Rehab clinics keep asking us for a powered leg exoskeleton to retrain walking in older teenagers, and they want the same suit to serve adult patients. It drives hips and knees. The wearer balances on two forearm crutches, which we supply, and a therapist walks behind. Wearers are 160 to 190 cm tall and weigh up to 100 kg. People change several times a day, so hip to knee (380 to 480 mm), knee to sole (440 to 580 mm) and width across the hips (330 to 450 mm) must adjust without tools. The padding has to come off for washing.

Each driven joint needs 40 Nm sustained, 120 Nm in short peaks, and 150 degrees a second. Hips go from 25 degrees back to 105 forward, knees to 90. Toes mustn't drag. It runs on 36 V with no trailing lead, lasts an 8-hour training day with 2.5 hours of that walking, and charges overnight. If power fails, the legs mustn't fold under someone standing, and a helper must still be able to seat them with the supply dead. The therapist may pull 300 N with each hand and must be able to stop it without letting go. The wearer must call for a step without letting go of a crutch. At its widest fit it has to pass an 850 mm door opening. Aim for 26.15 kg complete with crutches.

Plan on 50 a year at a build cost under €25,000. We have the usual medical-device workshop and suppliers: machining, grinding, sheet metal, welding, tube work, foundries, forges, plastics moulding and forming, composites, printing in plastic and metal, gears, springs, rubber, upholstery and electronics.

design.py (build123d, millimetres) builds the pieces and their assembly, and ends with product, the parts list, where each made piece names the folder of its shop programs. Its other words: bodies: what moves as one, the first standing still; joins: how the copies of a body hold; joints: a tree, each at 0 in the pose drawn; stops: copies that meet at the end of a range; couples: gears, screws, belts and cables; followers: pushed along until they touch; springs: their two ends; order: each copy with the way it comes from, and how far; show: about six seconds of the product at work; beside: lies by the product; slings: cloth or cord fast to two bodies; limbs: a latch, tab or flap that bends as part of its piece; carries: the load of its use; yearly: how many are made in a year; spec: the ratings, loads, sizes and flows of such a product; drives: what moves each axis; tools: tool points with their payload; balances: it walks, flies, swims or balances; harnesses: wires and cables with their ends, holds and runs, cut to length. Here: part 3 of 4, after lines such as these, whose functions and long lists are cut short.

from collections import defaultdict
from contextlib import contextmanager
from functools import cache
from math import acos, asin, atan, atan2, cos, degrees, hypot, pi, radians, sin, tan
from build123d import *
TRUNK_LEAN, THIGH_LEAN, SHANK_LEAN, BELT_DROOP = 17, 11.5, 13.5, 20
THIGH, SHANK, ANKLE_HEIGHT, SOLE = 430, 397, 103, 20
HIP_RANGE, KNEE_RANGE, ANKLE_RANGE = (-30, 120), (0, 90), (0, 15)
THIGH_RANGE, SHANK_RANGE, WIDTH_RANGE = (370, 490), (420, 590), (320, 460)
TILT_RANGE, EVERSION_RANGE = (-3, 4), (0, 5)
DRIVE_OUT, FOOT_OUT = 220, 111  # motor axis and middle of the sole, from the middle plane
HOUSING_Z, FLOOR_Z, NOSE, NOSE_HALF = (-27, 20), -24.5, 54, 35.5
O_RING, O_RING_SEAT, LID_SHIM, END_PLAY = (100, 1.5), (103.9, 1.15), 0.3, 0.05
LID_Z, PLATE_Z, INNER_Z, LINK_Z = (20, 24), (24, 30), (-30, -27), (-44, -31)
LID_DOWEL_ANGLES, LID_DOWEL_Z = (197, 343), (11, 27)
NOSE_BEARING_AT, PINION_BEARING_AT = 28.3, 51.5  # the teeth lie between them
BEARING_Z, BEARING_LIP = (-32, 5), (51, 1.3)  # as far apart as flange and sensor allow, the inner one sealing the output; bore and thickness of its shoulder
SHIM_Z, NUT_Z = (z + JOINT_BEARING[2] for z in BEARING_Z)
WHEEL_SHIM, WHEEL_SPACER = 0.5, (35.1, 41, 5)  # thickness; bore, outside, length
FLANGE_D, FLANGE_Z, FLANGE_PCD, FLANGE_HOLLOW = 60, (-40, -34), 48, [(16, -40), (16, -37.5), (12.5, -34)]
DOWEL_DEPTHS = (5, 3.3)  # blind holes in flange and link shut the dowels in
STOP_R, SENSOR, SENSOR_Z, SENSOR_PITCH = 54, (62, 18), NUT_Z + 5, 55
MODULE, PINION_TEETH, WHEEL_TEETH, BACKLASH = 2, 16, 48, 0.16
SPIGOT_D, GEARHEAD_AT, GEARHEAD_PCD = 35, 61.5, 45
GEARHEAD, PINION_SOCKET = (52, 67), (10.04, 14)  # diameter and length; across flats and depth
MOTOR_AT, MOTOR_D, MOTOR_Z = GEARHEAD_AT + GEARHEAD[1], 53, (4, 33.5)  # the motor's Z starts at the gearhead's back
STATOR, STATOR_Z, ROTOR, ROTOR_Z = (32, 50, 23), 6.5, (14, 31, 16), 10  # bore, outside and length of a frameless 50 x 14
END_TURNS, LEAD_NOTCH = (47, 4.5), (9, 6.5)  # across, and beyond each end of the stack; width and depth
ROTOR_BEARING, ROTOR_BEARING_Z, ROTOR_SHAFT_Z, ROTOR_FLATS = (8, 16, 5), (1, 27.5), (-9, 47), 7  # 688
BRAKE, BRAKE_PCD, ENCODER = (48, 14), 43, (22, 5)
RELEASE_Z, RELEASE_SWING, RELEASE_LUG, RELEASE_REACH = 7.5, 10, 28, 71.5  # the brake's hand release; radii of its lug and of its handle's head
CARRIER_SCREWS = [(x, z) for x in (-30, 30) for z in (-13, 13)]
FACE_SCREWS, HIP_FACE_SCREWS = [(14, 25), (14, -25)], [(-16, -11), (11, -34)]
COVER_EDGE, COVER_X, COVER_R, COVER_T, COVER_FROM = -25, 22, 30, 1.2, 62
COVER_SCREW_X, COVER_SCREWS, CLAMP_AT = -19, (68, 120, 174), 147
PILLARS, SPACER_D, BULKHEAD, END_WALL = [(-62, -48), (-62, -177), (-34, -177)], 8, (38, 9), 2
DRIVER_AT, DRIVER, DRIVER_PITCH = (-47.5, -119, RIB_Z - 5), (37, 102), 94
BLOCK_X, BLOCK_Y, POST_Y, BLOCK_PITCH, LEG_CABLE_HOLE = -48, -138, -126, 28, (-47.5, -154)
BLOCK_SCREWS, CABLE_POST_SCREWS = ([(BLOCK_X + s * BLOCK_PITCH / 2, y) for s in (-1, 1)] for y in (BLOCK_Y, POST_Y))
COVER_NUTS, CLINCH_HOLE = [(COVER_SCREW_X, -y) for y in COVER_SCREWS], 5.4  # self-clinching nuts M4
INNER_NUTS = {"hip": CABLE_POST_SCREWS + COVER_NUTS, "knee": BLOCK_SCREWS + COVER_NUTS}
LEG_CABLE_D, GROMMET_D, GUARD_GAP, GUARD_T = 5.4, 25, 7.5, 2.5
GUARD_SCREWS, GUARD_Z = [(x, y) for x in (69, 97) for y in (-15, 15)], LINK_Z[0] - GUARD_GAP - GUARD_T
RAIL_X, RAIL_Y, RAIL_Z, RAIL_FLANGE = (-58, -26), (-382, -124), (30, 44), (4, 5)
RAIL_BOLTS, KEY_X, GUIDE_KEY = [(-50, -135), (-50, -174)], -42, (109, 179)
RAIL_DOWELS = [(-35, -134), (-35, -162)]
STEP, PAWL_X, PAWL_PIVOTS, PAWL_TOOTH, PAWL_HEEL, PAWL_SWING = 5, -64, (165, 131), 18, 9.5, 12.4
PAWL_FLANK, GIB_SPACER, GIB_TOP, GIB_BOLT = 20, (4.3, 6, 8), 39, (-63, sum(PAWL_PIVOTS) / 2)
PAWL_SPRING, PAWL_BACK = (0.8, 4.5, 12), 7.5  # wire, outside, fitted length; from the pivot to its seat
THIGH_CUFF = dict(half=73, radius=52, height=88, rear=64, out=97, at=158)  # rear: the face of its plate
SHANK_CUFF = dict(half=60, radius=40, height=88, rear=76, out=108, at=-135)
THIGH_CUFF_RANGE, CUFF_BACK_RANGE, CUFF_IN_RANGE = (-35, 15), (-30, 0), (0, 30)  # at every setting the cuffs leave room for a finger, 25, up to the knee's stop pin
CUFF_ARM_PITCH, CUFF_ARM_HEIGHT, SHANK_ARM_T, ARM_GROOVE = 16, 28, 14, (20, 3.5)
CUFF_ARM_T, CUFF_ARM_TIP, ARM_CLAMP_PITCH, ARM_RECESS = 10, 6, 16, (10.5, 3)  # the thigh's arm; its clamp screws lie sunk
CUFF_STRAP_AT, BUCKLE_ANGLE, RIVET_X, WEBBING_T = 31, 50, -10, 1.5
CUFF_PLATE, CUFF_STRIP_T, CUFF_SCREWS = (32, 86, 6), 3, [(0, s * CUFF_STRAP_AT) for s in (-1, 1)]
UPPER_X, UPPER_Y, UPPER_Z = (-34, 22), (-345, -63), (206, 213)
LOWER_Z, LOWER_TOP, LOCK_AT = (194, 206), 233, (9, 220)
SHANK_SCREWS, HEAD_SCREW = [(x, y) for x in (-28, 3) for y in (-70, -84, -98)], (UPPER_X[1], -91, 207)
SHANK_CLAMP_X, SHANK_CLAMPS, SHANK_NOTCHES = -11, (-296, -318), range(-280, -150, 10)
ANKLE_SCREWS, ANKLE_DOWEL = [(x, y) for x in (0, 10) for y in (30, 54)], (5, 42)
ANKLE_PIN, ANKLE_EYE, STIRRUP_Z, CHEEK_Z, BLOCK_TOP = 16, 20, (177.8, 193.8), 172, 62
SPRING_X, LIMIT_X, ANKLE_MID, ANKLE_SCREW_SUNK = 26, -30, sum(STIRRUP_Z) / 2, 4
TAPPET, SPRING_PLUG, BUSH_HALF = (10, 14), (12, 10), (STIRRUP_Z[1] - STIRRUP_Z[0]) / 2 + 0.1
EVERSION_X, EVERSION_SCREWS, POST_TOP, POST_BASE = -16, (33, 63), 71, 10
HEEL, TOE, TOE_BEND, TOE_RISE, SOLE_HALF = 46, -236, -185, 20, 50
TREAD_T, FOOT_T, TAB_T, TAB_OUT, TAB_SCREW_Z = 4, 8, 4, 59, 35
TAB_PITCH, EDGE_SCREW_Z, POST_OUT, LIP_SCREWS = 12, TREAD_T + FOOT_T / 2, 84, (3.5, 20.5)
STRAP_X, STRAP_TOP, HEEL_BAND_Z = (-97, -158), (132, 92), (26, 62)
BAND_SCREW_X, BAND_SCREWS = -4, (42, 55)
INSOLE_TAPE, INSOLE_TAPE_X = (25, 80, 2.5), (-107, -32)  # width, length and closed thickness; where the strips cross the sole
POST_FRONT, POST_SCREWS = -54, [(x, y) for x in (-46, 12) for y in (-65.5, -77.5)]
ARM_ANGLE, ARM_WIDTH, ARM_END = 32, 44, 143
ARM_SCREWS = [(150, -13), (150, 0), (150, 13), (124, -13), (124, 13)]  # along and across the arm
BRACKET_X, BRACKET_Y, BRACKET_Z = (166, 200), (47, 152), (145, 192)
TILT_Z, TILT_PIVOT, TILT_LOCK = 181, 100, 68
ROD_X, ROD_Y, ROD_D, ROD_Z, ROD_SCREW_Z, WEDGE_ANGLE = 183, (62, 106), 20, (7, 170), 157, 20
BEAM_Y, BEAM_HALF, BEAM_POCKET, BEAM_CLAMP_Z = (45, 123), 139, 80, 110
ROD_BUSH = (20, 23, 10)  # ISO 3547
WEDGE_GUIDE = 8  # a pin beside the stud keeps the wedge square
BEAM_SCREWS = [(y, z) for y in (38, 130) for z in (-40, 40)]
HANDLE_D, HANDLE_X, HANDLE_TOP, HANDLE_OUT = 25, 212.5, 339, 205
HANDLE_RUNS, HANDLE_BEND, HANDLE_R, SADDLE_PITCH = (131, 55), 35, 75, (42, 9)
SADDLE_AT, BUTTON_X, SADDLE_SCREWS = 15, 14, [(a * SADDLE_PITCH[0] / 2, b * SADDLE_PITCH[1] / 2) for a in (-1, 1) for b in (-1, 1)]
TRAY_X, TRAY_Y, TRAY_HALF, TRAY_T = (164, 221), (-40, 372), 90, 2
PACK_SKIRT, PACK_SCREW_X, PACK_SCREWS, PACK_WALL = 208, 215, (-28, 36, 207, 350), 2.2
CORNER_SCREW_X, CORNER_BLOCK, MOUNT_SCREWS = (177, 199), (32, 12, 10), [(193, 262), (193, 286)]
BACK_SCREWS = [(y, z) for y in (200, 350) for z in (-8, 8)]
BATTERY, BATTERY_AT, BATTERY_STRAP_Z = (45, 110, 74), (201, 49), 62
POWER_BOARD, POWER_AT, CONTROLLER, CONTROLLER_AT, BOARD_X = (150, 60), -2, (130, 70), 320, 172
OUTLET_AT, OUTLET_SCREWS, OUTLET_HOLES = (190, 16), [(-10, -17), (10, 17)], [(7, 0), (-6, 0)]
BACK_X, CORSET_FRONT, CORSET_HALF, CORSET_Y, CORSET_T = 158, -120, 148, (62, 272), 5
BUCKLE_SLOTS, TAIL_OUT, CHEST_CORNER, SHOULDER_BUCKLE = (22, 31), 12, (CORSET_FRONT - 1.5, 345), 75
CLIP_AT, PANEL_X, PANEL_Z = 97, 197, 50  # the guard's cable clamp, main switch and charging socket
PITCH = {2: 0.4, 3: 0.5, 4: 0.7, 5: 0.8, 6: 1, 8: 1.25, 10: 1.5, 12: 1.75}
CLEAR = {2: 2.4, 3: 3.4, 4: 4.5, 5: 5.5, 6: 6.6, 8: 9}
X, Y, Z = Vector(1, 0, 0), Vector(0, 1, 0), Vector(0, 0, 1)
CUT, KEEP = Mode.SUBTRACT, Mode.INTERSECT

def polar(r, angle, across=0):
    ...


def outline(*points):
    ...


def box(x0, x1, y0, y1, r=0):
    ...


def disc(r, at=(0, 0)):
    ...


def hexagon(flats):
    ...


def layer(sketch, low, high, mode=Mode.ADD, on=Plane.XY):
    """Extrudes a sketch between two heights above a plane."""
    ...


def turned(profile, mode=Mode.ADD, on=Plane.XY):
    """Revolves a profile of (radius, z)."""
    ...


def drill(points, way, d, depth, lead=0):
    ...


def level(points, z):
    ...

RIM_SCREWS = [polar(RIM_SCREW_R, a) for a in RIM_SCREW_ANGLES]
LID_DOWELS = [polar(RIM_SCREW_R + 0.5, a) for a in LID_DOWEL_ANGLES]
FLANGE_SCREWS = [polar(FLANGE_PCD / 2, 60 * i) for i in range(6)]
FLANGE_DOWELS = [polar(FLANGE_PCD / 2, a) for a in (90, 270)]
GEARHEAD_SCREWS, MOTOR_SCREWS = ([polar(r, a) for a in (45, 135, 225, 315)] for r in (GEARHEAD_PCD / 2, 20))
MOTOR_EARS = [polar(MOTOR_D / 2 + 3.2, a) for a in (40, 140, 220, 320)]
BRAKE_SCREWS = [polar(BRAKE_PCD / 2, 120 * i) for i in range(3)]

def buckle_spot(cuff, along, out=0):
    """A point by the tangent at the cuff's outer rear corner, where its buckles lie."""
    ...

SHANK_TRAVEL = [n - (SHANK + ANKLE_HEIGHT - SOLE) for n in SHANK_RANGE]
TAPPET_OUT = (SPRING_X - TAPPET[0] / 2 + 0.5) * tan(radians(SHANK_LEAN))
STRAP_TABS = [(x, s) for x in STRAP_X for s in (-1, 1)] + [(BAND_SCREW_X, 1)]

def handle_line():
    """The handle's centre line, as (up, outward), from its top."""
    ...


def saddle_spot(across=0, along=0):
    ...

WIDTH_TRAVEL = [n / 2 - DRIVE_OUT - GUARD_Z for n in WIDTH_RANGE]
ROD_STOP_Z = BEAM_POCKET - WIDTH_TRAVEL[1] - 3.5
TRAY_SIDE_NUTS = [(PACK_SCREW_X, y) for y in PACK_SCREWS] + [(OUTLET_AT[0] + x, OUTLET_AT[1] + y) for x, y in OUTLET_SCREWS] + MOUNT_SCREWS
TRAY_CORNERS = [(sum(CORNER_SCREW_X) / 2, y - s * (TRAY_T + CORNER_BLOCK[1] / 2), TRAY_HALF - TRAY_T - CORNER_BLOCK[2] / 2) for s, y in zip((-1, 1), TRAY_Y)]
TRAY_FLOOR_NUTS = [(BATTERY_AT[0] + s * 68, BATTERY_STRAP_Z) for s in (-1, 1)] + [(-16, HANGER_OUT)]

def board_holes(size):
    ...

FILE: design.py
# ---------------------------------------------------------------- bought parts
def make_screw(kind, d, length):
    r, tip = d / 2, [(d / 2, 0.12 * d - length), (0.38 * d, -length), (0, -length)]
    with BuildPart() as screw:
        if kind == "ISO4762":
            head, top, key = {2: 1.9, 3: 2.75, 4: 3.5, 5: 4.25, 6: 5, 8: 6.5}[d], d, {2: 1.5, 3: 2.5, 4: 3, 5: 4, 6: 5, 8: 6}[d]
            turned([(0, top), (head - 0.1 * d, top), (head, 0.9 * d), (head, 0), (r, 0), *tip])
        elif kind == "ISO7380":
            head, top, key = {3: 2.85, 4: 3.8, 5: 4.75, 6: 5.25, 8: 7}[d], 0.55 * d, {3: 2, 4: 2.5, 5: 3, 6: 4, 8: 5}[d]
            turned([(0, top), (0.68 * head, top, 0.5 * d), (head, 0.1 * d), (head, 0), (r, 0), *tip])
        elif kind == "ISO7380-2":
            top, key = 3.3, 4
            turned([(0, top), (3.4, top, 2), (5, 1.2), (6.8, 1), (6.8, 0), (r, 0), *tip])
        elif kind == "ISO10642":
            top, key = 0, {3: 2, 4: 2.5, 5: 3, 6: 4}[d]
            turned([(0, 0), (1.12 * d, 0), (r, -0.62 * d), *tip])
        elif kind == "ISO4026":
            top, key = 0, r
            turned([(0, 0), (r, 0), *tip])
        else:
            top, key = 0.7 * d, 0.7 * d
            turned([(0, top), (0.95 * d, top, 0.4 * d), (0.95 * d, 0), (r, 0), *tip])
        layer(hexagon(key), top - 0.4 * d, top, CUT)
    return screw.part


def make_ring(inside, outside, length):
    with BuildPart() as ring:
        layer(disc(outside / 2) - disc(inside / 2), 0, length)
    return ring.part


def make_bearing_ring(size, outer):
    r, big, width = size[0] / 2, size[1] / 2, size[2]
    race, rim = r + 0.32 * (big - r), max(big - 3, (r + big) / 2)
    with BuildPart() as ring:
        if outer:
            turned([(race + 0.05, 0.3), (rim, 0.3), (rim, 0), (big - 0.3, 0), (big, 0.3), (big, width - 0.3), (big - 0.3, width), (rim, width), (rim, width - 0.3), (race + 0.05, width - 0.3)])
        else:
            turned([(r, 0.4), (r + 0.4, 0), (race, 0), (race, width), (r + 0.4, width), (r, width - 0.4)])
    return ring.part


def make_pin(d, length):
    with BuildPart() as pin:
        layer(disc(d / 2), 0, length)
        chamfer(pin.edges().filter_by(GeomType.CIRCLE), min(0.5, length / 15))
    return pin.part


def make_key(width, height, length):
    with BuildPart() as key:
        layer(box(-length / 2, length / 2, -width / 2, width / 2, width / 2), 0, height)
    return key.part


def make_nut(d, flats, height):
    with BuildPart() as nut:
        layer(hexagon(flats) - disc(d / 2), 0, height)
    return nut.part


def make_clinch_nut():
    with BuildPart() as nut:
        turned([(2, -0.9), (CLINCH_HOLE / 2, -0.9), (CLINCH_HOLE / 2, 0), (3.95, 0), (3.95, 2), (2, 2)])
    return nut.part


def make_sleeve_nut():
    with BuildPart() as nut:
        turned([(2.5, -7), (3.25, -7), (3.25, 0), (6, 0), (6, 1, 0.8), (2.5, 1)])
        layer(box(-7, 7, -0.6, 0.6), 0.4, 1, CUT)
    return nut.part


def make_grommet():
    r = GROMMET_D / 2
    with BuildPart() as grommet:
        turned([(r - 1.5, -3, 0.7), (r + 1.8, -3, 0.7), (r + 1.8, -1.5), (r, -1.5), (r, 1.5), (r + 1.8, 1.5), (r + 1.8, 3, 0.7), (r - 1.5, 3, 0.7)])
    return grommet.part


def make_o_ring():
    inside, cord = O_RING
    with BuildPart() as ring:
        Torus((inside + cord) / 2, cord / 2)
    return ring.part


def make_rivet(neck):
    """The neck ends under the outer cap."""
    with BuildPart() as rivet:
        turned([(0, 0), (3.5, 0), (3.5, 0.3), (2, 0.3), (2, neck), (4.5, neck), (4.5, neck + 1.5, 1.4), (0, neck + 1.5)])
    return rivet.part


def make_heel_trim():
    face = lambda out: box(-40, HEEL + out, -TAB_OUT - out, TAB_OUT + out, 30 + out)
    rear, top = box(27, 60, -70, 70), HEEL_BAND_Z[1]
    with BuildPart() as trim:
        layer((face(3.2) - face(-1.2)) & rear, top - 4.5, top + 1.5)
        layer(face(2) - face(0), top - 4.5, top, CUT)
    return trim.part


def make_insert():
    with BuildPart() as insert:
        layer(disc(2) - disc(1.5), -4, 0)
    return insert.part


def make_gearhead_case():
    d, length = GEARHEAD
    with BuildPart() as case:
        turned([(6.05, -2.5), (14, -2.5), (14, -3), (15.98, -3), (15.98, 0), (d / 2, 0), (d / 2, length), (10, length), (10, 20), (6.05, 20)])
        drill(level(GEARHEAD_SCREWS, 0), Z, 5, 10)
        drill(level(MOTOR_SCREWS, length), -Z, 3, 8)
    return case.part


def make_gearhead_output():  # the pinion floats on its hexagon
    with BuildPart() as output:
        turned([(0, -2.5), (5.99, -2.5), (5.99, 20.1), (9.9, 20.1), (9.9, GEARHEAD[1] - 14), (0, GEARHEAD[1] - 14)])
        layer(hexagon(PINION_SOCKET[0] - 0.08), -2.5 - PINION_SOCKET[1], -2.5)
    return output.part


def flatted_bore():
    return disc(ROTOR_BEARING[0] / 2 - 0.07) & box(-ROTOR_FLATS / 2 - 0.03, ROTOR_FLATS / 2 + 0.03, -5, 5)


def make_gearhead_sun():
    with BuildPart() as sun:
        layer(disc(6.5), -13.9, -2.2)
        layer(flatted_bore(), ROTOR_SHAFT_Z[0] - 0.1, 0, CUT)
    return sun.part


def make_motor_stator():
    (inside, outside, length), (coils, overhang) = STATOR, END_TURNS
    with BuildPart() as stator:
        layer(disc(coils / 2), 0, length)
        layer(disc(outside / 2 - 0.025), overhang, length - overhang)
        drill([(0, 0, 0)], Z, inside, length)
    return stator.part


def release_lug(turn=0):
    return Rot(0, 0, turn) * box(-RELEASE_LUG, -18.6, -4, 4)


def make_brake_body():
    r, length = BRAKE[0] / 2, BRAKE[1]
    with BuildPart() as body:
        turned([(6, 0), (r, 0), (r, length), (6, length), (6, RELEASE_Z + 1.5), (19, RELEASE_Z + 1.5), (19, RELEASE_Z - 1.5), (6, RELEASE_Z - 1.5)])
        layer(disc(19), 2, 5, CUT)
        for s in (-1, 1):
            layer(release_lug(s * RELEASE_SWING / 2), RELEASE_Z - 3.05, RELEASE_Z + 3.05, CUT)
        drill(level(BRAKE_SCREWS, 0), Z, CLEAR[2], length)
    return body.part


def make_brake_release():  # a cam ring that lifts the armature without current, with a detent at each end
    with BuildPart() as ring:
        layer(disc(18.95) - disc(6), RELEASE_Z - 1.45, RELEASE_Z + 1.45)
        layer(release_lug(), RELEASE_Z - 3, RELEASE_Z + 3)
        drill([(-RELEASE_LUG, 0, RELEASE_Z)], X, 4, 8)
    return ring.part


def make_brake_disc():
    with BuildPart() as rotor:
        layer(disc(18.5), 2.05, 4.95)
        layer(disc(5.7), 1, 9)
        layer(flatted_bore(), 0, 10, CUT)
    return rotor.part


def make_motor_encoder():
    with BuildPart() as encoder:
        layer(disc(BRAKE[0] / 2), 0, 1)
        layer(disc(ENCODER[0] / 2), 1, ENCODER[1])
        drill(level(BRAKE_SCREWS, 0), Z, CLEAR[2], 1)
    return encoder.part


def make_clamp_stud(length):
    with BuildPart() as stud:
        turned([(0, -length), (2.4, -length), (3, 0.6 - length), (3, 0), (7, 0), (7, 2), (2.5, 2), (2.5, 10), (0, 10)])
        layer(disc(3.5, (0, 10)), -7.5, 7.5, on=Plane.XZ)
    return stud.part


def make_clamp_lever():
    with BuildPart() as lever:
        layer(disc(7.3, (0, 9.3)) + outline((0, 16.6), (0, 8), (30, 5, 60), (60, 9, 1.5), (60, 13, 1.5), (30, 11, 60)) - disc(3.55, (0, 10)), -7.5, 7.5, on=Plane.XZ)
        layer(box(-9, 2.5, 0, 12.5), -2.6, 2.6, CUT, Plane.XZ)
    return lever.part


def make_plunger_body():
    with BuildPart() as body:
        layer(disc(3), -10, 0)
        layer(hexagon(8), 0, 8)
        drill([(0, 0, 8)], -Z, 3.06, 18)
        drill([(0, 0, 7)], -Z, 5, 6)
    return body.part


def make_plunger_pin():
    with BuildPart() as pin:
        turned([(0, -16.5), (1.1, -16.5), (1.5, -16), (1.5, 1), (2.4, 1), (2.4, 2), (1.5, 2), (1.5, 8), (4, 8), (7, 12, 1), (7, 16, 2), (0, 16)])
    return pin.part


def make_buckle(width, end):
    with BuildPart() as buckle:
        layer(box(-22, end, -width / 2 - 3, width / 2 + 3, 5), 0, 6)
        chamfer(buckle.faces().sort_by(Axis.Z)[-1].edges(), 1.5)
        layer(Sketch() + [box(x - 3, x + 3, -width / 2, width / 2, 1) for x in (-14, -5, 8)], 0, 6, CUT)
    return buckle.part


def make_release_buckle():
    """Parts in the middle when its two prongs are pinched; each end is a ladder lock."""
    with BuildPart() as buckle:
        layer(box(-38, 38, -23, 23, 5), 0, 6)
        chamfer(buckle.faces().sort_by(Axis.Z)[-1].edges(), 1.5)
        layer(Sketch() + [box(s * x - 3, s * x + 3, -19.5, 19.5, 1) for x in BUCKLE_SLOTS for s in (-1, 1)], 0, 6, CUT)
        layer(Sketch() + [disc(10, (0, s * 24)) for s in (-1, 1)] + box(13, 14, -24, 24), 4, 6, CUT)
    return buckle.part


def make_ratchet():
    with BuildPart() as ratchet:
        layer(outline((-17, 0), (17, 0), (20, 9, 3), (4, 17, 6), (-24, 22, 1.5), (-25, 18, 1), (-14, 12, 3)), -13, 13, on=Plane.XZ)
        layer(box(-22, 22, 4, 6.4), -11.2, 11.2, CUT, Plane.XZ)
        drill([(0, 0, 0)], Z, 4, 4)
        layer(disc(2.5, (3, 11)), -14.5, 14.5, on=Plane.XZ)
    return ratchet.part


def make_battery():
    with BuildPart() as battery:
        Box(*BATTERY)
        fillet(battery.edges(), 4)
    return battery.part


def make_button(cap):
    with BuildPart() as button:
        turned([(0, -16), (8, -16), (8, 0), (10, 0), (10, 2), (6, 2), (6, 3), (cap, 3), (cap, 7, 3), (0, 7)])
    return button.part


def make_blanking_plug():
    with BuildPart() as plug:
        turned([(0, 1.5), (13.5, 1.5, 1), (13.5, 0), (12, 0), (12, -5), (10.5, -6), (10.5, 0), (0, 0)])
    return plug.part


def make_main_switch():
    with BuildPart() as switch:
        layer(box(-9.5, 9.5, -6.35, 6.35), -11, 0)
        layer(box(-10.5, 10.5, -7.5, 7.5), 0, 2)
        layer(outline((-8.3, 2), (8.3, 2), (8.3, 5), (-8.3, 3)), -5, 5, on=Plane.XZ)
        layer(outline((-10, -2.05), (-9.5, -7), (9.5, -7), (10, -2.05)), -2, 2, on=Plane.XZ)
        layer(box(-3.9, -3.1, -2.4, 2.4) + box(3.1, 3.9, -2.4, 2.4), -17.1, -11)
    return switch.part


def make_charge_socket():
    with BuildPart() as socket:
        turned([(0, -13), (3.25, -13), (3.25, -8), (4, -8), (4, 0), (5, 0), (5, 2), (2.8, 2), (2.8, -7), (1, -7), (1, 0), (0, 0)])
    return socket.part


# ---------------------------------------------------------------- frames, parts list and order of assembly
class Frame:
    """A link's origin and axes in the product; the right side's are the left's in a mirror."""

    def __init__(self, origin, x, y, z):
        self.origin, self.x, self.y, self.z = Vector(origin), x, y, z
        self.mirrored = x.cross(y).dot(z) < 0

    def way(self, v):
        v = Vector(v)
        return self.x * v.X + self.y * v.Y + self.z * v.Z

    def point(self, *p):
        return self.origin + self.way(p)

    def sub(self, at=(0, 0, 0), turn=0):
        return Frame(self.point(*at), self.way(polar(1, turn)), self.way(polar(1, turn + 90)), self.z)

    def axes(self, at, x, y, z):
        return Frame(self.point(*at), self.way(x), self.way(y), self.way(z))

    def place(self, at=(0, 0, 0), z=Z, x=None, flip="y"):
        """Where a piece goes. In a mirrored frame the axis across its plane of symmetry is turned round."""
        z = Vector(z).normalized()
        x = Vector(x) if x is not None else X if abs(z.X) < 1e-6 else Z if abs(z.Z) < 1e-6 else z.cross(Z)
        sign = lambda name: -1 if self.mirrored and flip == name else 1
        return Location(Plane(self.point(*at), x_dir=self.way(x) * sign("x"), z_dir=self.way(z) * sign("z")))

    def flat(self, at=(0, 0, 0)):
        return self.place(at, flip="z")


class Side:
    def __init__(self, name, sign):
        self.name, self.hand = name, name.title()
        self.foot = Frame((0, sign * FOOT_OUT, 0), X, Y * -sign, Z)
        self.stirrup = Frame((0, 0, ANKLE_HEIGHT), X, Z, Y * sign)
        self.ankle = self.stirrup.sub(turn=SHANK_LEAN)
        self.shank = self.ankle.sub((0, SHANK, 0))
        self.knee = self.shank.sub(turn=THIGH_LEAN - SHANK_LEAN)
        self.hip = self.knee.sub((0, THIGH, 0))
        self.trunk = self.hip.sub(turn=TRUNK_LEAN - THIGH_LEAN)
        self.belt = self.hip.sub(turn=-THIGH_LEAN - BELT_DROOP)
        self.drive = {"hip": self.hip.sub((0, 0, DRIVE_OUT)), "knee": self.knee.axes((0, 0, DRIVE_OUT), X, -Y, Z)}
        self.copy = {}
        self.foot_up = {f"{name} knee": 80}

    def __call__(self, word):
        return f"{self.name} {word}"


SIDES = [Side("left", -1), Side("right", 1)]
TRUNK = SIDES[0].trunk
OUTPUT_TURN = {"hip": TRUNK_LEAN + ARM_ANGLE - THIGH_LEAN, "knee": THIGH_LEAN - SHANK_LEAN}
places, bodies, standard = defaultdict(list), defaultdict(list, trunk=[]), {}
order, joins, joints, stops, couples, followers, springs, slings, limbs, drives = ([] for _ in range(10))
open_steps = [order]
LOOPED = "tie"  # the webbing goes round a metal bar and is stitched to itself
BUCKLED = "tie"  # this end of a strap is threaded round the buckle's bar, jams there under load, and is let out by hand


def copy(piece, location, body):
    places[piece].append(location)
    bodies[body].append(f"{piece}-{len(places[piece])}")
    return bodies[body][-1]


def step(names, way=None, travel=60, **more):
    open_steps[-1].append({"put": names, **({"from": way, "travel": travel} if way is not None else {}), **more})
    return names


def put(piece, location, body, way=None, travel=60, on=None, by=None, **more):
    name = step([copy(piece, location, body)], way, travel, **more)[0]
    if on:
        joins.append([name, on, by])
    return name


@contextmanager
def group(name, way=None, travel=60, **more):
    open_steps.append([])
    yield
    steps = open_steps.pop()
    open_steps[-1].append({"group": name, "steps": steps})
    step(["@" + name], way, travel, **more)


def thread(male, d, pitch, start, end):
    return {"male": male, "d": d, "pitch": pitch, "from": start, "to": end}


def unit(name, finish, material, grams, **more):
    return {"bought": name, "finish": finish, "material": material, "grams": grams, **more}


def screws(kind, d, length, frame, points, out, body, finish=None):
    # Threads in metal, the shaft nuts too, get medium threadlocker, and dowels retaining compound; no join is listed for it
    title = {"ISO4762": "Cap screw M", "ISO7380": "Button screw M", "ISO7380-2": "Flanged screw M", "ISO10642": "Countersunk screw M", "ISO4026": "Set screw M", "TAPPING": "Tapping screw "}[kind]
    piece = f"{title}{d}x{length}"
    finish = finish or ("blackened steel" if kind in ("ISO10642", "ISO4026") else "stainless steel")
    standard[piece] = {"bought": f"{kind} {'M' * (kind != 'TAPPING')}{d}x{length}", "finish": finish}
    if kind == "ISO7380-2":
        standard[piece] = unit(f"flanged button screw ISO 7380-2 M{d} x {length}", finish, "steel", 2 + length / 5, threads=[thread(True, d, PITCH[d], [0, 0, 0], [0, 0, -length])])
    return step([copy(piece, frame.place(p, out), body) for p in points], frame.way(out), length + 4)


def clinch(plate, frame, points, out, body):
    nuts = step([copy("Clinch nut", frame.place(p, out), body) for p in points], frame.way(out), 10)
    joins.extend([nut, plate, "press"] for nut in nuts)


def joint(name, kind, on, at, axis, limits=None, moves=None, **more):
    joints.append({"name": name, "type": kind, "on": on, "moves": moves or name, "at": at, "axis": axis, **({"range": list(limits)} if limits else {}), **more})


def bearing(piece, location, fixed, turning, way, travel):
    return step([copy(piece + " inner ring", location, turning), copy(piece + " outer ring", location, fixed)], way, travel)


def cam_clamp(name, piece, frame, at, out, along, body):
    location = frame.place(at, out, along)
    stud, lever = step([copy(piece + " stud", location, body), copy(piece + " lever", location, name)], frame.way(out), 40)
    joint(name, "hinge", body, frame.point(*at) + frame.way(out) * 10, frame.way(along).cross(frame.way(out)), (0, 80), holds_by=[lever, stud])
    return stud

def fit_gearmotor(name, m, spun_x, case, pinion_body, rotor_body, release):
    """Gearhead, frameless motor, brake and encoder. Z of m runs along the motor from the gearhead's back."""
    way, c, back = m.z, {}, MOTOR_Z[1]
    at = lambda z, x=X: m.place((0, 0, z), Z, x)
    _, c["output"], c["sun"] = step([copy("Gearhead case", at(-GEARHEAD[1]), case), copy("Gearhead output", at(-GEARHEAD[1], spun_x), pinion_body), copy("Gearhead sun", at(0), rotor_body)])
    flange = put("Motor flange", at(0), case, way, 20)
    screws("ISO10642", 3, 12, m, level(MOTOR_SCREWS, ROTOR_BEARING_Z[0] + ROTOR_BEARING[2]), Z, case)
    with group(name + " rotor set", way, 30):
        shaft = put("Rotor shaft", at(0), rotor_body)
        c["rotor"] = put("Motor rotor", at(ROTOR_Z), rotor_body, way, 45, shaft, "glue")
        front, rear = (bearing("Rotor bearing", at(z), case, rotor_body, way * s, 25) for z, s in zip(ROTOR_BEARING_Z, (-1, 1)))
        joins.extend([[front[0], shaft, "press"], [rear[0], shaft, "press"], [front[1], flange, "glue"]])
        put("Encoder magnet", at(ROTOR_SHAFT_Z[1] - 2), rotor_body, way, 10, shaft, "glue")
    with group(name + " stator set", way, 60):
        housing = put("Motor housing", at(0), case)
        c["stator"] = put("Motor stator", at(STATOR_Z), case, -way, 35, housing, "glue")
    screws("ISO4762", 3, 8, m, level(MOTOR_EARS, MOTOR_Z[0] + 3), Z, case)
    c["brake"], _, c["release"] = step([copy("Brake body", at(back), case), copy("Brake disc", at(back), rotor_body), copy("Brake release", release.place(), name + " release")], way, 25)
    c["encoder"] = put("Motor encoder", at(back + BRAKE[1]), case, way, 15)
    screws("ISO4762", 2, 18, m, level(BRAKE_SCREWS, back + BRAKE[1] + 1), Z, case)
    return c


def fit_drive(side, which, case, output):
    """One joint module, up to its outer plate; case and output are the bodies that carry housing and shaft."""
    f, c, turn = side.drive[which], {}, OUTPUT_TURN[which]
    o, spin = f.sub(turn=turn), radians(turn * WHEEL_TEETH / PINION_TEETH)
    m, spun_x = f.axes((0, -MOTOR_AT, 0), X, Z, -Y), Vector(sin(spin), -cos(spin), 0)
    out, motor_way, pinion_body, rotor_body = f.z, -f.y, side(which + " pinion"), side(which + " rotor")
    along = lambda h, x=X: m.place((0, 0, h - MOTOR_AT), Z, x)
    release = Frame(m.origin, m.x, m.z.cross(m.x), m.z).sub((0, 0, MOTOR_Z[1]), -RELEASE_SWING / 2)
    housing = put("Joint housing", f.place(flip="x"), case)
    put("Stop pin", f.place((0, STOP_R, HOUSING_Z[0] - 7)), case, -out, 20, housing, "press")
    inner = bearing("Joint bearing", f.place((0, 0, BEARING_Z[0])), case, output, out, 60)
    shaft = c["shaft"] = put("Joint shaft", o.place(), output, -out)
    put("Wheel shim", f.place((0, 0, SHIM_Z)), output, out)
    put("Wheel spacer", f.place((0, 0, SHIM_Z + WHEEL_SHIM)), output, out)
    for s in (-1, 1):
        put("Wheel key", o.place((s * 14.5, 0, -7), X * s, Z), output, path=[o.x * s * 6, out * 45])
    wheel = put("Bevel wheel", o.place(z=-Z), output, out)
    outer = bearing("Joint bearing", f.place((0, 0, BEARING_Z[1])), case, output, out, 30)
    nut = put("Shaft nut", f.place((0, 0, NUT_Z)), output, out, 25)
    put("Sensor magnet", f.place((0, 0, NUT_Z - 0.5)), output, out, 15, nut, "glue")
    for p in level(LID_DOWELS, LID_DOWEL_Z[0]):
        put("Lid dowel", f.place(p), case, out, 20, housing, "press")
    put("Lid shim", f.place((0, 0, NUT_Z)), case, out, 20)  # picked, once the mesh is set, to leave END_PLAY
    put("Lid O-ring", f.place((0, 0, HOUSING_Z[1] - O_RING_SEAT[1] / 2)), case, out, 20)
    with group(side(which + " lid"), out, 40):
        lid = c["lid"] = put("Joint lid", f.place(flip="x"), case)
        put("Needle bearing", along(NOSE_BEARING_AT), case, motor_way, 30, lid, "press")
    with group(side(which + " motor cartridge"), motor_way, 40):
        put("Pinion carrier", along(0), case)
        rear = bearing("Pinion bearing", along(PINION_BEARING_AT), case, pinion_body, motor_way, 25)
        pinion = put("Bevel pinion", along(0, spun_x), pinion_body, -motor_way, 30)
        with group(side(which + " gearmotor"), motor_way, 40):
            c.update(fit_gearmotor(side(which), m, spun_x, case, pinion_body, rotor_body, release))
        screws("ISO4762", 5, 10, f, [(x, -NOSE - 5.2, z) for x, z in GEARHEAD_SCREWS], Y, case)
    screws("ISO4762", 5, 16, f, [(x, -GEARHEAD_AT, z) for x, z in CARRIER_SCREWS], -Y, case)
    c["sensor"] = put("Sensor board", f.place((0, 0, SENSOR_Z), flip="x"), case, out, 20)
    screws("ISO4762", 2, 4, f, [(s * SENSOR_PITCH / 2, 0, SENSOR_Z + 1.6) for s in (-1, 1)], Z, case)
    with group(side(which + " frame"), motor_way, 230):
        c["frame"] = put("Mirrored drive frame" if f.mirrored else "Drive frame", f.flat(), case)
        holes = [(DRIVER_AT[0], DRIVER_AT[1] + s * DRIVER_PITCH / 2) for s in (-1, 1)]
        for p in level(holes, DRIVER_AT[2]):
            put("Insert", f.place(p, -Z), case, -out, 60, c["frame"], "press")  # knurled, and melted in
        put("Pillar spacer", f.place((*PILLARS[0], INNER_Z[1])), case, -out)
        put("Bulkhead", f.place((BLOCK_X, PILLARS[1][1], (INNER_Z[1] + PLATE_Z[0]) / 2), Y), case, -out)
        c["driver"] = put("Driver board", f.place(DRIVER_AT, -Z, -X, "x"), case, -out)
        screws("ISO7380", 3, 6, f, level(holes, DRIVER_AT[2] - 1.6), -Z, case)
    # The release's handle stands out of the thigh's front. A thumb pushes it across with no supply at all, but the helper must then bear the wearer's weight while the legs fold
    screws("ISO4762", 4, 50, release, [(-RELEASE_REACH, 0, RELEASE_Z)], -X, side(which + " release"), "blackened steel")
    c["plate"] = put(f"{side.hand} {which} plate", f.flat(), case, out, 20)
    screws("ISO10642", 4, 20, f, level(RIM_SCREWS, PLATE_Z[1]), Z, case)
    screws("ISO7380", 3, 12, f, level(FACE_SCREWS, PLATE_Z[1]), Z, case)
    # The inner rings are pressed on k6 seats; the outer rings slide into H7 bores, and stand between two shoulders with a little play.
    joins.extend([rings[0], seat, "press"] for rings, seat in zip((inner, outer, rear), (shaft, shaft, pinion)))

    hip = which == "hip"
    drawn, axis = (TRUNK_LEAN - THIGH_LEAN, Y) if hip else (SHANK_LEAN - THIGH_LEAN, -Y)
    joint(side(which), "hinge", output if hip else case, f.origin, axis, [a - drawn for a in (HIP_RANGE if hip else KNEE_RANGE)], case if hip else output)
    joint(pinion_body, "hinge", case, f.point(0, -NOSE, 0), motor_way)
    joint(rotor_body, "hinge", case, m.origin, motor_way)
    joint(side(which + " release"), "hinge", case, release.point(0, 0, RELEASE_Z), motor_way, (0, RELEASE_SWING), holds_by=[c["release"], c["brake"]])
    stops.extend({"joint": side(which + " release"), "at": n, "between": [c["release"], c["brake"]]} for n in (0, RELEASE_SWING))
    couples.append({"follows": pinion_body, "drive": side(which), "ratio": WHEEL_TEETH / PINION_TEETH * round(axis.dot(out)) * (-1 if hip else 1), "between": [pinion, wheel]})
    couples.append({"follows": rotor_body, "drive": pinion_body, "ratio": 53, "between": [c["sun"], c["output"]], "unit": True})
    # 0.36 and 1.08 Nm (5 and 15 A) x 159 x 0.7, at 4000 rpm; without current the brake holds 0.62 x 159 = 99 Nm, and the gearing's friction besides
    drives.append({"joint": side(which), "by": [c["stator"], c["rotor"]], "rated": 40, "peak": 120, "speed": 150, "brake": True})
    side.copy[which] = c


def close_drive(side, which, case, output):
    f, c = side.drive[which], side.copy[which]
    o = f.sub(turn=OUTPUT_TURN[which])
    for p in level(FLANGE_DOWELS, FLANGE_Z[0] - DOWEL_DEPTHS[1] + 0.15):
        put("Flange dowel", o.place(p), output, -f.z, 20, c["shaft"], "press")
    put(f"{side.hand} {which} link", (side.trunk.sub(turn=ARM_ANGLE) if which == "hip" else side.shank).flat((0, 0, DRIVE_OUT)), output, -f.z, 30)
    screws("ISO10642", 6, 10, o, level(FLANGE_SCREWS, LINK_Z[0]), -Z, output)
    with group(side(which + " inner plate"), -f.z, 30):
        plate = put(f"{which.title()} inner plate", f.flat((0, 0, sum(INNER_Z) / 2)), case)
        clinch(plate, f, level(INNER_NUTS[which], INNER_Z[1]), Z, case)
        if which == "hip":
            put("Grommet", f.place((*LEG_CABLE_HOLE, sum(INNER_Z) / 2)), case, -f.z, 15, plate, "snap")
    plain = PILLARS if which == "hip" else PILLARS[:1]
    step([copy("Washer M4", f.place(p, -Z), case) for p in level(plain, INNER_Z[0])], -f.z, 10)
    screws("ISO4762", 4, 60, f, level(plain, INNER_Z[0] - 0.8), -Z, case)
    if which == "knee":
        c["block"] = put("Cuff block", f.place((BLOCK_X, BLOCK_Y, INNER_Z[0]), -Z, flip="x"), case, -f.z, 20)
        screws("ISO4762", 4, 65, f, level(PILLARS[1:], INNER_Z[0] - 6.5), -Z, case)
        screws("ISO4762", 4, 10, f, level(BLOCK_SCREWS, INNER_Z[0] - 3.8), -Z, case)
    c["cover"] = put(f"{which.title()} motor cover", f.flat(), case, f.x, 90)
    for s, length, rows in ((-1, 8, COVER_SCREWS), (1, 6, COVER_SCREWS if which == "hip" else COVER_SCREWS[:1])):
        screws("ISO7380", 4, length, f, [(COVER_SCREW_X, -y, s * (COVER_R + COVER_T)) for y in rows], Z * s, case)


def fit_cuff(side, title, cuff, link, body):
    """Built on the bench: shell and straps are clamped between plate and strip. With two screws out the cuff leaves its arm."""
    f, half = link.axes((cuff["rear"] - WEBBING_T - cuff["half"], cuff["at"], cuff["out"]), X, -Z, Y), cuff["half"]
    shell = side.copy[title] = put(f"{title} cuff shell", f.place(), body)
    for _, z in CUFF_SCREWS:
        strap = put(f"{title} cuff strap", f.flat((0, 0, z)), body, on=shell, by="sew", in_place="threaded")
        put("Cuff buckle", f.place((*buckle_spot(cuff, 10, WEBBING_T), z), polar(1, -BUCKLE_ANGLE), polar(1, 90 - BUCKLE_ANGLE)), body, on=strap, by=BUCKLED, along=strap)
        if cuff is SHANK_CUFF:
            put("Strap rivet", f.place((RIVET_X, -half, z), -Y), body, -f.y, 10, strap, "stake")
    plate = side.copy[title + " plate"] = put("Cuff plate", f.place((half + WEBBING_T, 0, 0), X, Y), body, f.x, 20)
    side.copy[title + " strip"] = put("Cuff strip", f.place((half - 1.5, 0, 0), -X, Y), body, -f.x, 20)
    step([copy("Sleeve nut", f.place((half - 1.5 - CUFF_STRIP_T, y, z), -X), body) for y, z in CUFF_SCREWS], -f.x, 15)
    screws("ISO7380", 5, 12, f, [(half + WEBBING_T + CUFF_PLATE[2], y, z) for y, z in CUFF_SCREWS], X, body)
    put(f"{title} cuff pad", f.place(), body, f.z, 110, shell, "sew")
    return plate


def fit_thigh(side):
    upper, lower, out = side("thigh"), side("lower thigh"), side.hip.z
    h, k, c = side.drive["hip"], side.knee.sub((0, 0, DRIVE_OUT)), side.copy
    with group(side("knee module")):
        fit_drive(side, "knee", lower, side("shank"))
    key = put("Guide key", k.place((KEY_X, sum(GUIDE_KEY) / 2, PLATE_Z[1] - 3), x=Y), lower, out, 20, c["knee"]["plate"], "press")
    with group(side("hip module"), out, 90):
        fit_drive(side, "hip", upper, side("hip arm"))
        for p in level(RAIL_DOWELS, PLATE_Z[1] - 5.5):
            put("Rail dowel", h.place(p), upper, out, 20, c["hip"]["plate"], "press")
        rail = put(f"{side.hand} thigh rail", h.flat(), upper, out, 20)
        screws("ISO7380-2", 6, 20, h, level(RAIL_BOLTS, RAIL_Z[1]), Z, upper)
        screws("ISO7380", 3, 5, h, level(HIP_FACE_SCREWS, PLATE_Z[1]), Z, upper)
    middle, z, opened = sum(PAWL_PIVOTS) / 2, RAIL_Z[0] + 2.55, {**side.foot_up, side("thigh clamp"): 80}
    with group(side("latch"), out, 20):
        gib = put("Pawl gib", k.place((0, middle, 0)), lower)
        for s, y, name in zip((1, -1), PAWL_PIVOTS, ("upper pawl", "lower pawl")):
            seat = [(x, y - s * PAWL_HEEL, RAIL_Z[0] + 2.75) for x in (PAWL_X - PAWL_BACK + PAWL_SPRING[2], PAWL_X - PAWL_BACK)]
            spring = put("Pawl spring", k.place(seat[0], -X), lower, -k.x, 20)
            pawl = put("Pawl", k.axes((PAWL_X, y, z), X, Y * s, Z).flat(), side(name), -out, 15)
            joint(side(name), "hinge", lower, k.point(PAWL_X, y, z), k.x.cross(k.y) * s, (0, PAWL_SWING))
            stops.extend([{"joint": side(name), "at": 0, "between": [pawl, rail]}, {"joint": side(name), "at": PAWL_SWING, "between": [pawl, gib]}])
            springs.append({"copy": spring, "from": [lower, k.point(*seat[0])], "to": [side(name), k.point(*seat[1])]})
            opened[side(name)] = PAWL_SWING
    screws("ISO7380", 4, 20, k, [(PAWL_X, y, RAIL_Z[1]) for y in PAWL_PIVOTS], Z, lower)
    screws("ISO7380", 6, 20, k, [(*GIB_BOLT, RAIL_Z[1])], Z, lower, "zinc steel")  # class 10.9, at 10 Nm
    close_drive(side, "knee", lower, side("shank"))
    close_drive(side, "hip", upper, side("hip arm"))
    shoe = put("Clamp gib", k.place((0, CLAMP_AT, 0)), lower, out, 20)
    step([copy("Gib spacer", k.place((COVER_SCREW_X, y, COVER_R + COVER_T)), lower) for y in COVER_SCREWS[1:]], out, 15)
    screws("ISO7380", 4, 14, k, [(COVER_SCREW_X, y, COVER_R + COVER_T + GIB_SPACER[2]) for y in COVER_SCREWS[1:]], Z, lower)
    cam_clamp(side("thigh clamp"), "Thigh clamp", k, (COVER_SCREW_X, CLAMP_AT, GIB_TOP), Z, -Y, lower)
    travel = [n - THIGH for n in THIGH_RANGE]
    joint(side("thigh length"), "slide", upper, k.point(KEY_X, CLAMP_AT, RAIL_Z[0]), -k.y, travel, lower, after=opened, holds_by=[shoe, rail])
    stops.extend({"joint": side("thigh length"), "at": n, "between": [key, rail]} for n in travel)

    c["post"] = put("Cable post", h.place((BLOCK_X, POST_Y, INNER_Z[0]), -Z), upper, -out, 20)
    put(f"{side.hand} thigh guard", h.flat(), upper, -out, 30)
    screws("ISO7380", 4, 12, h, level(CABLE_POST_SCREWS, INNER_Z[0] - 6), -Z, upper)
    open_steps[-1][-1]["travel"] = 35
    d, cuff, block, seat = side.drive["knee"], side("thigh cuff"), c["knee"]["block"], (BLOCK_X, -THIGH_CUFF["at"], INNER_Z[0])
    with group(side("thigh cuff arm"), -out, 20):
        arm = put("Thigh cuff arm", side.knee.place((0, THIGH_CUFF["at"], 0)), cuff)
    clamps = screws("ISO7380", 5, 14, d, [(seat[0] + s * ARM_CLAMP_PITCH / 2, seat[1], INNER_Z[0] - 8 - CUFF_ARM_T + ARM_RECESS[1]) for s in (1, -1)], -Z, lower)
    with group(cuff, -k.x, 200):
        fit_cuff(side, "Thigh", THIGH_CUFF, side.knee, cuff)
    screws("ISO7380", 5, 12, side.knee, [(THIGH_CUFF["rear"] + CUFF_PLATE[2] + CUFF_ARM_TIP, THIGH_CUFF["at"], THIGH_CUFF["out"] + s * CUFF_ARM_PITCH / 2) for s in (-1, 1)], X, cuff)
    joint(cuff, "slide", lower, d.point(*seat), k.x, THIGH_CUFF_RANGE, holds_by=[arm, block])
    stops.extend({"joint": cuff, "at": n, "between": [arm, screw]} for n, screw in zip(THIGH_CUFF_RANGE, clamps))


def fit_foot(side):
    f, body = side.foot, side("foot")
    plate = side.copy["sole"] = put(f"{side.hand} foot plate", f.place(), body)
    post = put(f"{side.hand} heel post", f.place(), body, Z)
    screws("ISO10642", 5, 14, f, level(POST_SCREWS, TREAD_T), -Z, body)
    screws("ISO7380", 4, 12, f, [(x, -POST_OUT - 3, EDGE_SCREW_Z) for x in LIP_SCREWS], -Y, body)
    for x, s in STRAP_TABS:
        put("Strap tab", f.place((x, s * (TAB_OUT - TAB_T), 0), Y * s, X * -s, "x"), body, f.y * s, 20)
        screws("ISO7380", 3, 12, f, [(x + n * TAB_PITCH / 2, s * TAB_OUT, EDGE_SCREW_Z) for n in (-1, 1)], Y * s, body)
    put("Tread", f.place(), body, -Z, 40, plate, "glue")
    tapes = [put("Insole tape", f.place((x, 0, TREAD_T + FOOT_T)), body, Z, 60, plate, "glue") for x in INSOLE_TAPE_X]
    insole = put("Insole", f.place(), body, Z, 60)
    joins.extend([insole, tape, "glue"] for tape in tapes)
    band = put(f"{side.hand} heel band", f.place(), body, Z)
    put("Heel trim", f.place(), body, Z, 10, band, "glue")
    step([copy("Sleeve nut", f.place((6, -TAB_OUT, z), Y), body) for z in BAND_SCREWS], f.y, 15)
    screws("ISO7380", 5, 8, f, [(6, -TAB_OUT - 8, z) for z in BAND_SCREWS], -Y, body)
    screws("ISO7380", 4, 6, f, [(BAND_SCREW_X, TAB_OUT + 2, TAB_SCREW_Z)], Y, body)
    for title, x, top in zip(("Instep", "Toe"), STRAP_X, STRAP_TOP):
        with group(side(title.lower() + " strap"), Z, 40):
            strap = put(title + " strap", f.place((x, 0, 0), flip="x"), body)
            put("Ratchet buckle", f.place((x, 0, top + 2), Z, Y), body, Z, 20)
            screws("ISO7380", 4, 6, f, [(x, 0, top)], -Z, body)
            put(title + " pad", f.place((x, 0, 0)), body, -Z, 120, strap, "sew")
        put(title + " ladder strap", f.place((x, 0, 0), flip="x"), body, f.y, 55)
        for s in (-1, 1):
            screws("ISO7380", 4, 6, f, [(x, s * (TAB_OUT + 2), TAB_SCREW_Z)], Y * s, body)
    return post


def fit_shank(side):
    s, a, u, out = side.shank, side.ankle, side.stirrup, side.shank.z
    shank, lower, stirrup_body = side("shank"), side("lower shank"), side("stirrup")
    upper = put(f"{side.hand} upper rail", s.flat(), shank, out, 70)
    screws("ISO7380", 5, 30, s, level(SHANK_SCREWS, UPPER_Z[1]), Z, shank)
    screws("ISO7380", 6, 8, s, [HEAD_SCREW], X, shank)
    with group(side("lower leg"), -out, 40):
        rail = put(f"{side.hand} lower rail", a.flat(), lower)
        at = a.place((*LOCK_AT, LOWER_Z[0]), -Z)
        barrel, pin = step([copy("Index plunger body", at, lower), copy("Index plunger pin", at, side("shank pin"))], -out, 25)
        with group(side("bushed stirrup"), -out, 20):
            stirrup = put("Stirrup", u.flat((0, 0, ANKLE_MID)), stirrup_body)
            put("Ankle bush", u.place((0, 0, ANKLE_MID)), stirrup_body, -out, 20, stirrup, "press")
        put("Rail dowel", a.place((*ANKLE_DOWEL, LOWER_Z[0] - 5)), lower, -out, 20, rail, "press")
        block = put(f"{side.hand} ankle block", a.flat(), lower, -out, 30)
        screws("ISO4762", 4, 25, a, level(ANKLE_SCREWS, CHEEK_Z + ANKLE_SCREW_SUNK), -Z, lower)
        put("Ankle pin", a.place((0, 0, CHEEK_Z - 0.2)), lower, -out, 35)
        screws("ISO10642", 5, 12, a, [(0, 0, LOWER_Z[1])], Z, lower, "stainless steel")  # flush, as the upper rail slides over it
        ends = [(SPRING_X, y, ANKLE_MID) for y in (BLOCK_TOP - SPRING_PLUG[1], TAPPET[1] - TAPPET_OUT)]
        tappet = put("Spring tappet", a.place((SPRING_X, -TAPPET_OUT, ANKLE_MID), Y), side("tappet"), a.y, 80)
        spring = put("Ankle spring", a.place(ends[1], Y), lower, a.y, 60)
        screws("ISO4026", *SPRING_PLUG, a, [(SPRING_X, BLOCK_TOP, ANKLE_MID)], Y, lower)
        limit = screws("ISO4026", 10, 16, a, [(LIMIT_X, 16, ANKLE_MID)], Y, lower)[0]
        open_steps[-1][-1]["travel"] = 70
        with group(side("foot"), path=[X * 3, -Z * 60, -out * 60]):
            post = fit_foot(side)
        bolts = screws("ISO4762", 8, 25, u, [(EVERSION_X + 9, z - ANKLE_HEIGHT, ANKLE_MID) for z in EVERSION_SCREWS], X, stirrup_body)
    put("Clamp nut", s.place((SHANK_CLAMP_X, sum(SHANK_CLAMPS) / 2, LOWER_Z[0] + 4)), shank, -out, 30)
    opened, studs = {**side.foot_up, side("shank pin"): 5}, []
    for y, name in zip(SHANK_CLAMPS, ("upper shank clamp", "lower shank clamp")):
        studs.append(cam_clamp(side(name), "Shank clamp", s, (SHANK_CLAMP_X, y, UPPER_Z[1]), Z, X, shank))
        opened[side(name)] = 80
    joint(side("shank length"), "slide", shank, s.point(SHANK_CLAMP_X, SHANK_CLAMPS[0], UPPER_Z[0]), -s.y, SHANK_TRAVEL, lower, after=opened, holds_by=[pin, upper])
    joint(side("shank pin"), "slide", lower, a.point(*LOCK_AT, LOWER_Z[0]), -out, (0, 5), holds_by=[pin, barrel])
    swing = [n - SHANK_LEAN for n in ANKLE_RANGE]
    joint(side("ankle"), "hinge", lower, u.point(0, 0, ANKLE_MID), Y, swing, stirrup_body, after=side.foot_up, holds_by="load")
    joint(side("tappet"), "slide", lower, a.point(*ends[1]), a.y, (-1, 7.5))
    joint(side("eversion"), "hinge", stirrup_body, u.point(EVERSION_X, EVERSION_SCREWS[0] - ANKLE_HEIGHT, ANKLE_MID), out.cross(Z), EVERSION_RANGE, side("foot"), after=side.foot_up, holds_by=[post, stirrup])
    followers.append({"joint": side("tappet"), "between": [tappet, stirrup], "toward": -1})
    springs.append({"copy": spring, "from": [lower, a.point(*ends[0])], "to": [side("tappet"), a.point(*ends[1])]})
    stops.extend({"joint": side("shank length"), "at": n, "between": [rail, stud]} for n, stud in zip(SHANK_TRAVEL, studs[::-1]))
    stops.extend({"joint": side("shank pin"), "at": n, "between": [pin, barrel]} for n in (0, 5))
    stops.extend({"joint": side("ankle"), "at": n, "between": [stirrup, other]} for n, other in zip(swing, (block, limit)))
    stops.extend({"joint": side("eversion"), "at": n, "between": [post, bolts[1]]} for n in EVERSION_RANGE)

    y, web, carrier, cuff = SHANK_CUFF["at"], SHANK_ARM_T - ARM_GROOVE[1], side("shank cuff arm"), side("shank cuff")
    arm = put("Shank cuff arm", s.axes((0, y, 0), X, Z, -Y).flat(), carrier, path=[s.x * 20, out * 20])
    back = screws("ISO7380", 5, 16, s, [(x, y, UPPER_Z[1] + web) for x in (2, -14)], Z, shank)
    with group(cuff, -s.x, 160):
        plate = fit_cuff(side, "Shank", SHANK_CUFF, s, cuff)
    across = screws("ISO7380", 5, 16, s, [(SHANK_CUFF["rear"] + CUFF_PLATE[2] + web, y, SHANK_CUFF["out"] + n * CUFF_ARM_PITCH / 2) for n in (1, -1)], X, cuff)
    joint(carrier, "slide", shank, s.point(0, y, UPPER_Z[1]), s.x, CUFF_BACK_RANGE, holds_by=[arm, upper])
    joint(cuff, "slide", carrier, s.point(SHANK_CUFF["rear"], y, SHANK_CUFF["out"]), -out, CUFF_IN_RANGE, holds_by=[plate, arm])
    for name, limits, ends in ((carrier, CUFF_BACK_RANGE, back), (cuff, CUFF_IN_RANGE, across)):
        stops.extend({"joint": name, "at": n, "between": [arm, screw]} for n, screw in zip(limits, ends))


def fit_hip_bracket(side, beam):
    t, body, arm, c = side.trunk, side("hip bracket"), side("hip arm"), side.copy
    rear, middle = BRACKET_X[1], sum(ROD_Y) / 2
    for y in ROD_Y:
        for z, s in ((BEAM_POCKET, -1), (BEAM_HALF - 0.5 - ROD_BUSH[2], 1)):
            put("Rod bush", t.place((ROD_X, y, z)), "trunk", t.z * s, 15, beam, "press")
    wedge = put("Width wedge", t.place((ROD_X, middle, BEAM_CLAMP_Z)), "trunk", -t.x, 30)
    put("Wedge pin", t.place((rear - 2.5, middle, BEAM_CLAMP_Z + WEDGE_GUIDE), -X), "trunk", t.x, 25, beam, "press")
    cam_clamp(side("width clamp"), "Width clamp", t, (rear - 2, middle, BEAM_CLAMP_Z), X, Y, "trunk")
    with group(body, t.z, 130):
        bracket = put(f"{side.hand} hip bracket", t.flat(), body)
        rods = step([copy("Width rod", t.place((ROD_X, y, 0)), body) for y in ROD_Y], -t.z, 35)
        screws("ISO7380", 5, 30, t, [(rear - 3.2, y, ROD_SCREW_Z) for y in ROD_Y], X, body)
        head = put(f"{side.hand} arm head", t.flat(), arm, -t.x, 20)
        screws("ISO4762", 8, 40, t, [(rear - 8, TILT_PIVOT, TILT_Z)], X, arm)
        lock = screws("ISO4762", 8, 30, t, [(rear - 18, TILT_LOCK, TILT_Z)], X, arm)[0]
        put("Handle pin", t.place((rear - 9, *saddle_spot()), X), body, t.x, 20, bracket, "press")
        with group(side("handle"), t.x, 40):
            handle = put("Handle", t.place((HANDLE_X, 0, 0), flip="x"), body)
            up = (0, *polar(1, HANDLE_BEND))
            put("Handle sleeve", t.place((HANDLE_X, *handle_line()[-1]), up, X), body, -t.way(up), 60, handle, "glue")
            c["grip"] = put("Handle grip", t.place((HANDLE_X, 0, 0), flip="x"), body, on=handle, by="glue", along=handle)
            with group(side("button head"), t.y, 35):
                knob = put("Button head", t.place((HANDLE_X, HANDLE_TOP, HANDLE_OUT), Y, X), body)
                c["button"] = put("Stop button" if t.mirrored else "Control button", t.place((HANDLE_X + BUTTON_X, HANDLE_TOP + 17, HANDLE_OUT), X), body, t.x, 25)
                c["nut"] = put("Button nut", t.place((HANDLE_X + BUTTON_X - 5, HANDLE_TOP + 17, HANDLE_OUT), -X), body, -t.x, 45)
            screws("TAPPING", 2.9, 9.5, t, [(HANDLE_X, HANDLE_TOP - n, HANDLE_OUT + HANDLE_D / 2) for n in (8, 20)], Z, body)
            put("Blanking plug", t.place((HANDLE_X - 24, HANDLE_TOP + 17, HANDLE_OUT), -X), body, -t.x, 15, knob, "press")
        put("Handle saddle", t.place((HANDLE_X, *saddle_spot()), up, X), body, t.x, 35, handle, "clamp")
        screws("ISO4762", 4, 20, t, [(HANDLE_X, *saddle_spot(*p)) for p in SADDLE_SCREWS], X, body)
        screws("ISO7380", 5, 10, t, [(HANDLE_X + HANDLE_D / 2 + 3, *saddle_spot())], X, body)
    catches = screws("ISO4762", 4, 20, t, [(ROD_X + ROD_D / 2, y, ROD_STOP_Z) for y in ROD_Y], X, body)
    joint(side("width"), "slide", "trunk", t.point(ROD_X, middle, BEAM_CLAMP_Z), t.z, WIDTH_TRAVEL, body, after={side("width clamp"): 80}, holds_by=[wedge, rods[0]])
    joint(side("abduction"), "hinge", body, t.point(BRACKET_X[0], TILT_PIVOT, TILT_Z), t.z.cross(t.y), TILT_RANGE, arm, after=side.foot_up, holds_by=[head, bracket])
    stops.extend({"joint": side("width"), "at": n, "between": [beam, other]} for n, other in zip(WIDTH_TRAVEL, (bracket, catches[0])))
    stops.extend({"joint": side("abduction"), "at": n, "between": [lock, bracket]} for n in TILT_RANGE)
    c["knob"] = knob


def fit_leg(side):
    t, arm = side.trunk, side("hip arm")
    with group(side("leg"), -t.x, 80):
        fit_thigh(side)
        link = t.sub((0, 0, DRIVE_OUT), ARM_ANGLE)
        with group(side("hip guard"), -t.z, 20):
            guard = side.copy["guard"] = put("Hip guard", link.place((0, 0, LINK_Z[0]), -Z), arm)
            for p in level(GUARD_SCREWS, LINK_Z[0]):
                put("Insert", link.place(p), arm, t.z, 10, guard, "press")
        screws("ISO7380", 3, 16, link, level(GUARD_SCREWS, LINK_Z[1] - 2), Z, arm)
        fit_shank(side)
    screws("ISO7380", 6, 20, t, level([polar(r, ARM_ANGLE, across) for r, across in ARM_SCREWS], DRIVE_OUT + LINK_Z[1] + 8), Z, arm, "zinc steel")  # class 10.9, at 10 Nm


def fit_pack():
    t, c, floor = TRUNK, {}, TRAY_X[0] + TRAY_T
    tray = c["tray"] = put("Pack tray", t.place(), "trunk")
    boards = (("power", "Power board", POWER_BOARD, POWER_AT), ("controller", "Controller board", CONTROLLER, CONTROLLER_AT))
    for _, _, size, at in boards:
        for z, y in board_holes(size):
            put("Standoff", t.place((TRAY_X[0], at + y, z), X), "trunk", -t.x, 15, tray, "press")
    for side in SIDES:
        clinch(tray, side.trunk, level(TRAY_SIDE_NUTS, TRAY_HALF - TRAY_T), -Z, "trunk")
        clinch(tray, side.trunk, [(TRAY_X[0], y, z) for y, z in TRAY_FLOOR_NUTS[:2]], -X, "trunk")
        clinch(tray, side.trunk, [(floor, y, z) for y, z in TRAY_FLOOR_NUTS[2:]], X, "trunk")
        for (x, y, z), end, s in zip(TRAY_CORNERS, TRAY_Y, (-1, 1)):
            put("Corner block", side.trunk.place((x, y, z)), "trunk", -side.trunk.z, 25)
            screws("ISO7380", 3, 8, side.trunk, [(n, y, TRAY_HALF) for n in CORNER_SCREW_X], Z, "trunk")
            screws("ISO10642", 3, 12, side.trunk, [(x, end, z)], Y * s, "trunk")
        screws("ISO7380", 4, 6, side.trunk, level(MOUNT_SCREWS, TRAY_HALF), Z, "trunk")  # they close the mount for a therapist's accessory
    c["beam"] = put("Pelvis beam", t.place(), "trunk", t.x, 70)
    put("Back frame", t.place((BACK_X, 0, 0), X, -Z), "trunk", -t.x, 20)
    screws("ISO10642", 6, 16, t, [(BACK_X, y, z) for y, z in BEAM_SCREWS], -X, "trunk")
    screws("ISO7380", 4, 6, t, [(floor, y, z) for y, z in BACK_SCREWS], X, "trunk")
    for side in SIDES:
        put("Beam filler", side.trunk.place((0, sum(BEAM_Y) / 2, 0)), "trunk", t.x, 70, c["beam"], "glue")  # bedded in polyurethane sealant
    for key, piece, size, at in boards:
        c[key] = put(piece, t.place((BOARD_X, at, 0), X, -Z), "trunk", t.x)
        screws("ISO7380", 3, 6, t, [(BOARD_X + 1.6, at + y, z) for z, y in board_holes(size)], X, "trunk")
    c["switch"] = put("Main switch", t.place((PANEL_X, TRAY_Y[0], PANEL_Z), -Y, Z), "trunk", -t.y, 25, tray, "snap")
    c["socket"] = put("Charging socket", t.place((PANEL_X, TRAY_Y[0], -PANEL_Z), -Y), "trunk", -t.y, 25)
    put("Socket nut", t.place((PANEL_X, TRAY_Y[0] + TRAY_T, -PANEL_Z), Y), "trunk", path=[t.y * 14, t.x * 40])
    return c


def close_pack():
    floor, y = TRAY_X[0] + TRAY_T, BATTERY_AT[0]
    for side in SIDES:
        t = side.trunk
        side.copy["outlet"] = put("Cable outlet", t.flat((*OUTLET_AT, TRAY_HALF + 2.5)), "trunk", t.z, 20)
        screws("ISO7380", 4, 10, t, [(OUTLET_AT[0] + a, OUTLET_AT[1] + b, TRAY_HALF + 5) for a, b in OUTLET_SCREWS], Z, "trunk")
        side.copy["battery"] = put("Battery pack", t.place((floor + BATTERY[0] / 2, *BATTERY_AT)), "trunk", t.x)
        with group(side("battery strap"), t.x):
            strap = put("Battery strap", t.place((floor, y, BATTERY_STRAP_Z)), "trunk")
            pad = put("Battery pad", t.place((floor + BATTERY[0] + 2, y, BATTERY_STRAP_Z), -X, Z), "trunk", -t.x, 55, strap, "glue")
        joins.append([pad, side.copy["battery"], "glue"])
        screws("ISO7380", 4, 6, t, [(floor + 2, y + s * 68, BATTERY_STRAP_Z) for s in (-1, 1)], X, "trunk")
    put("Pack cover", TRUNK.place(), "trunk", TRUNK.x, 40)
    for side in SIDES:
        screws("ISO7380", 4, 8, side.trunk, [(PACK_SCREW_X, n, TRAY_HALF + PACK_WALL + 0.9) for n in PACK_SCREWS], Z, "trunk")
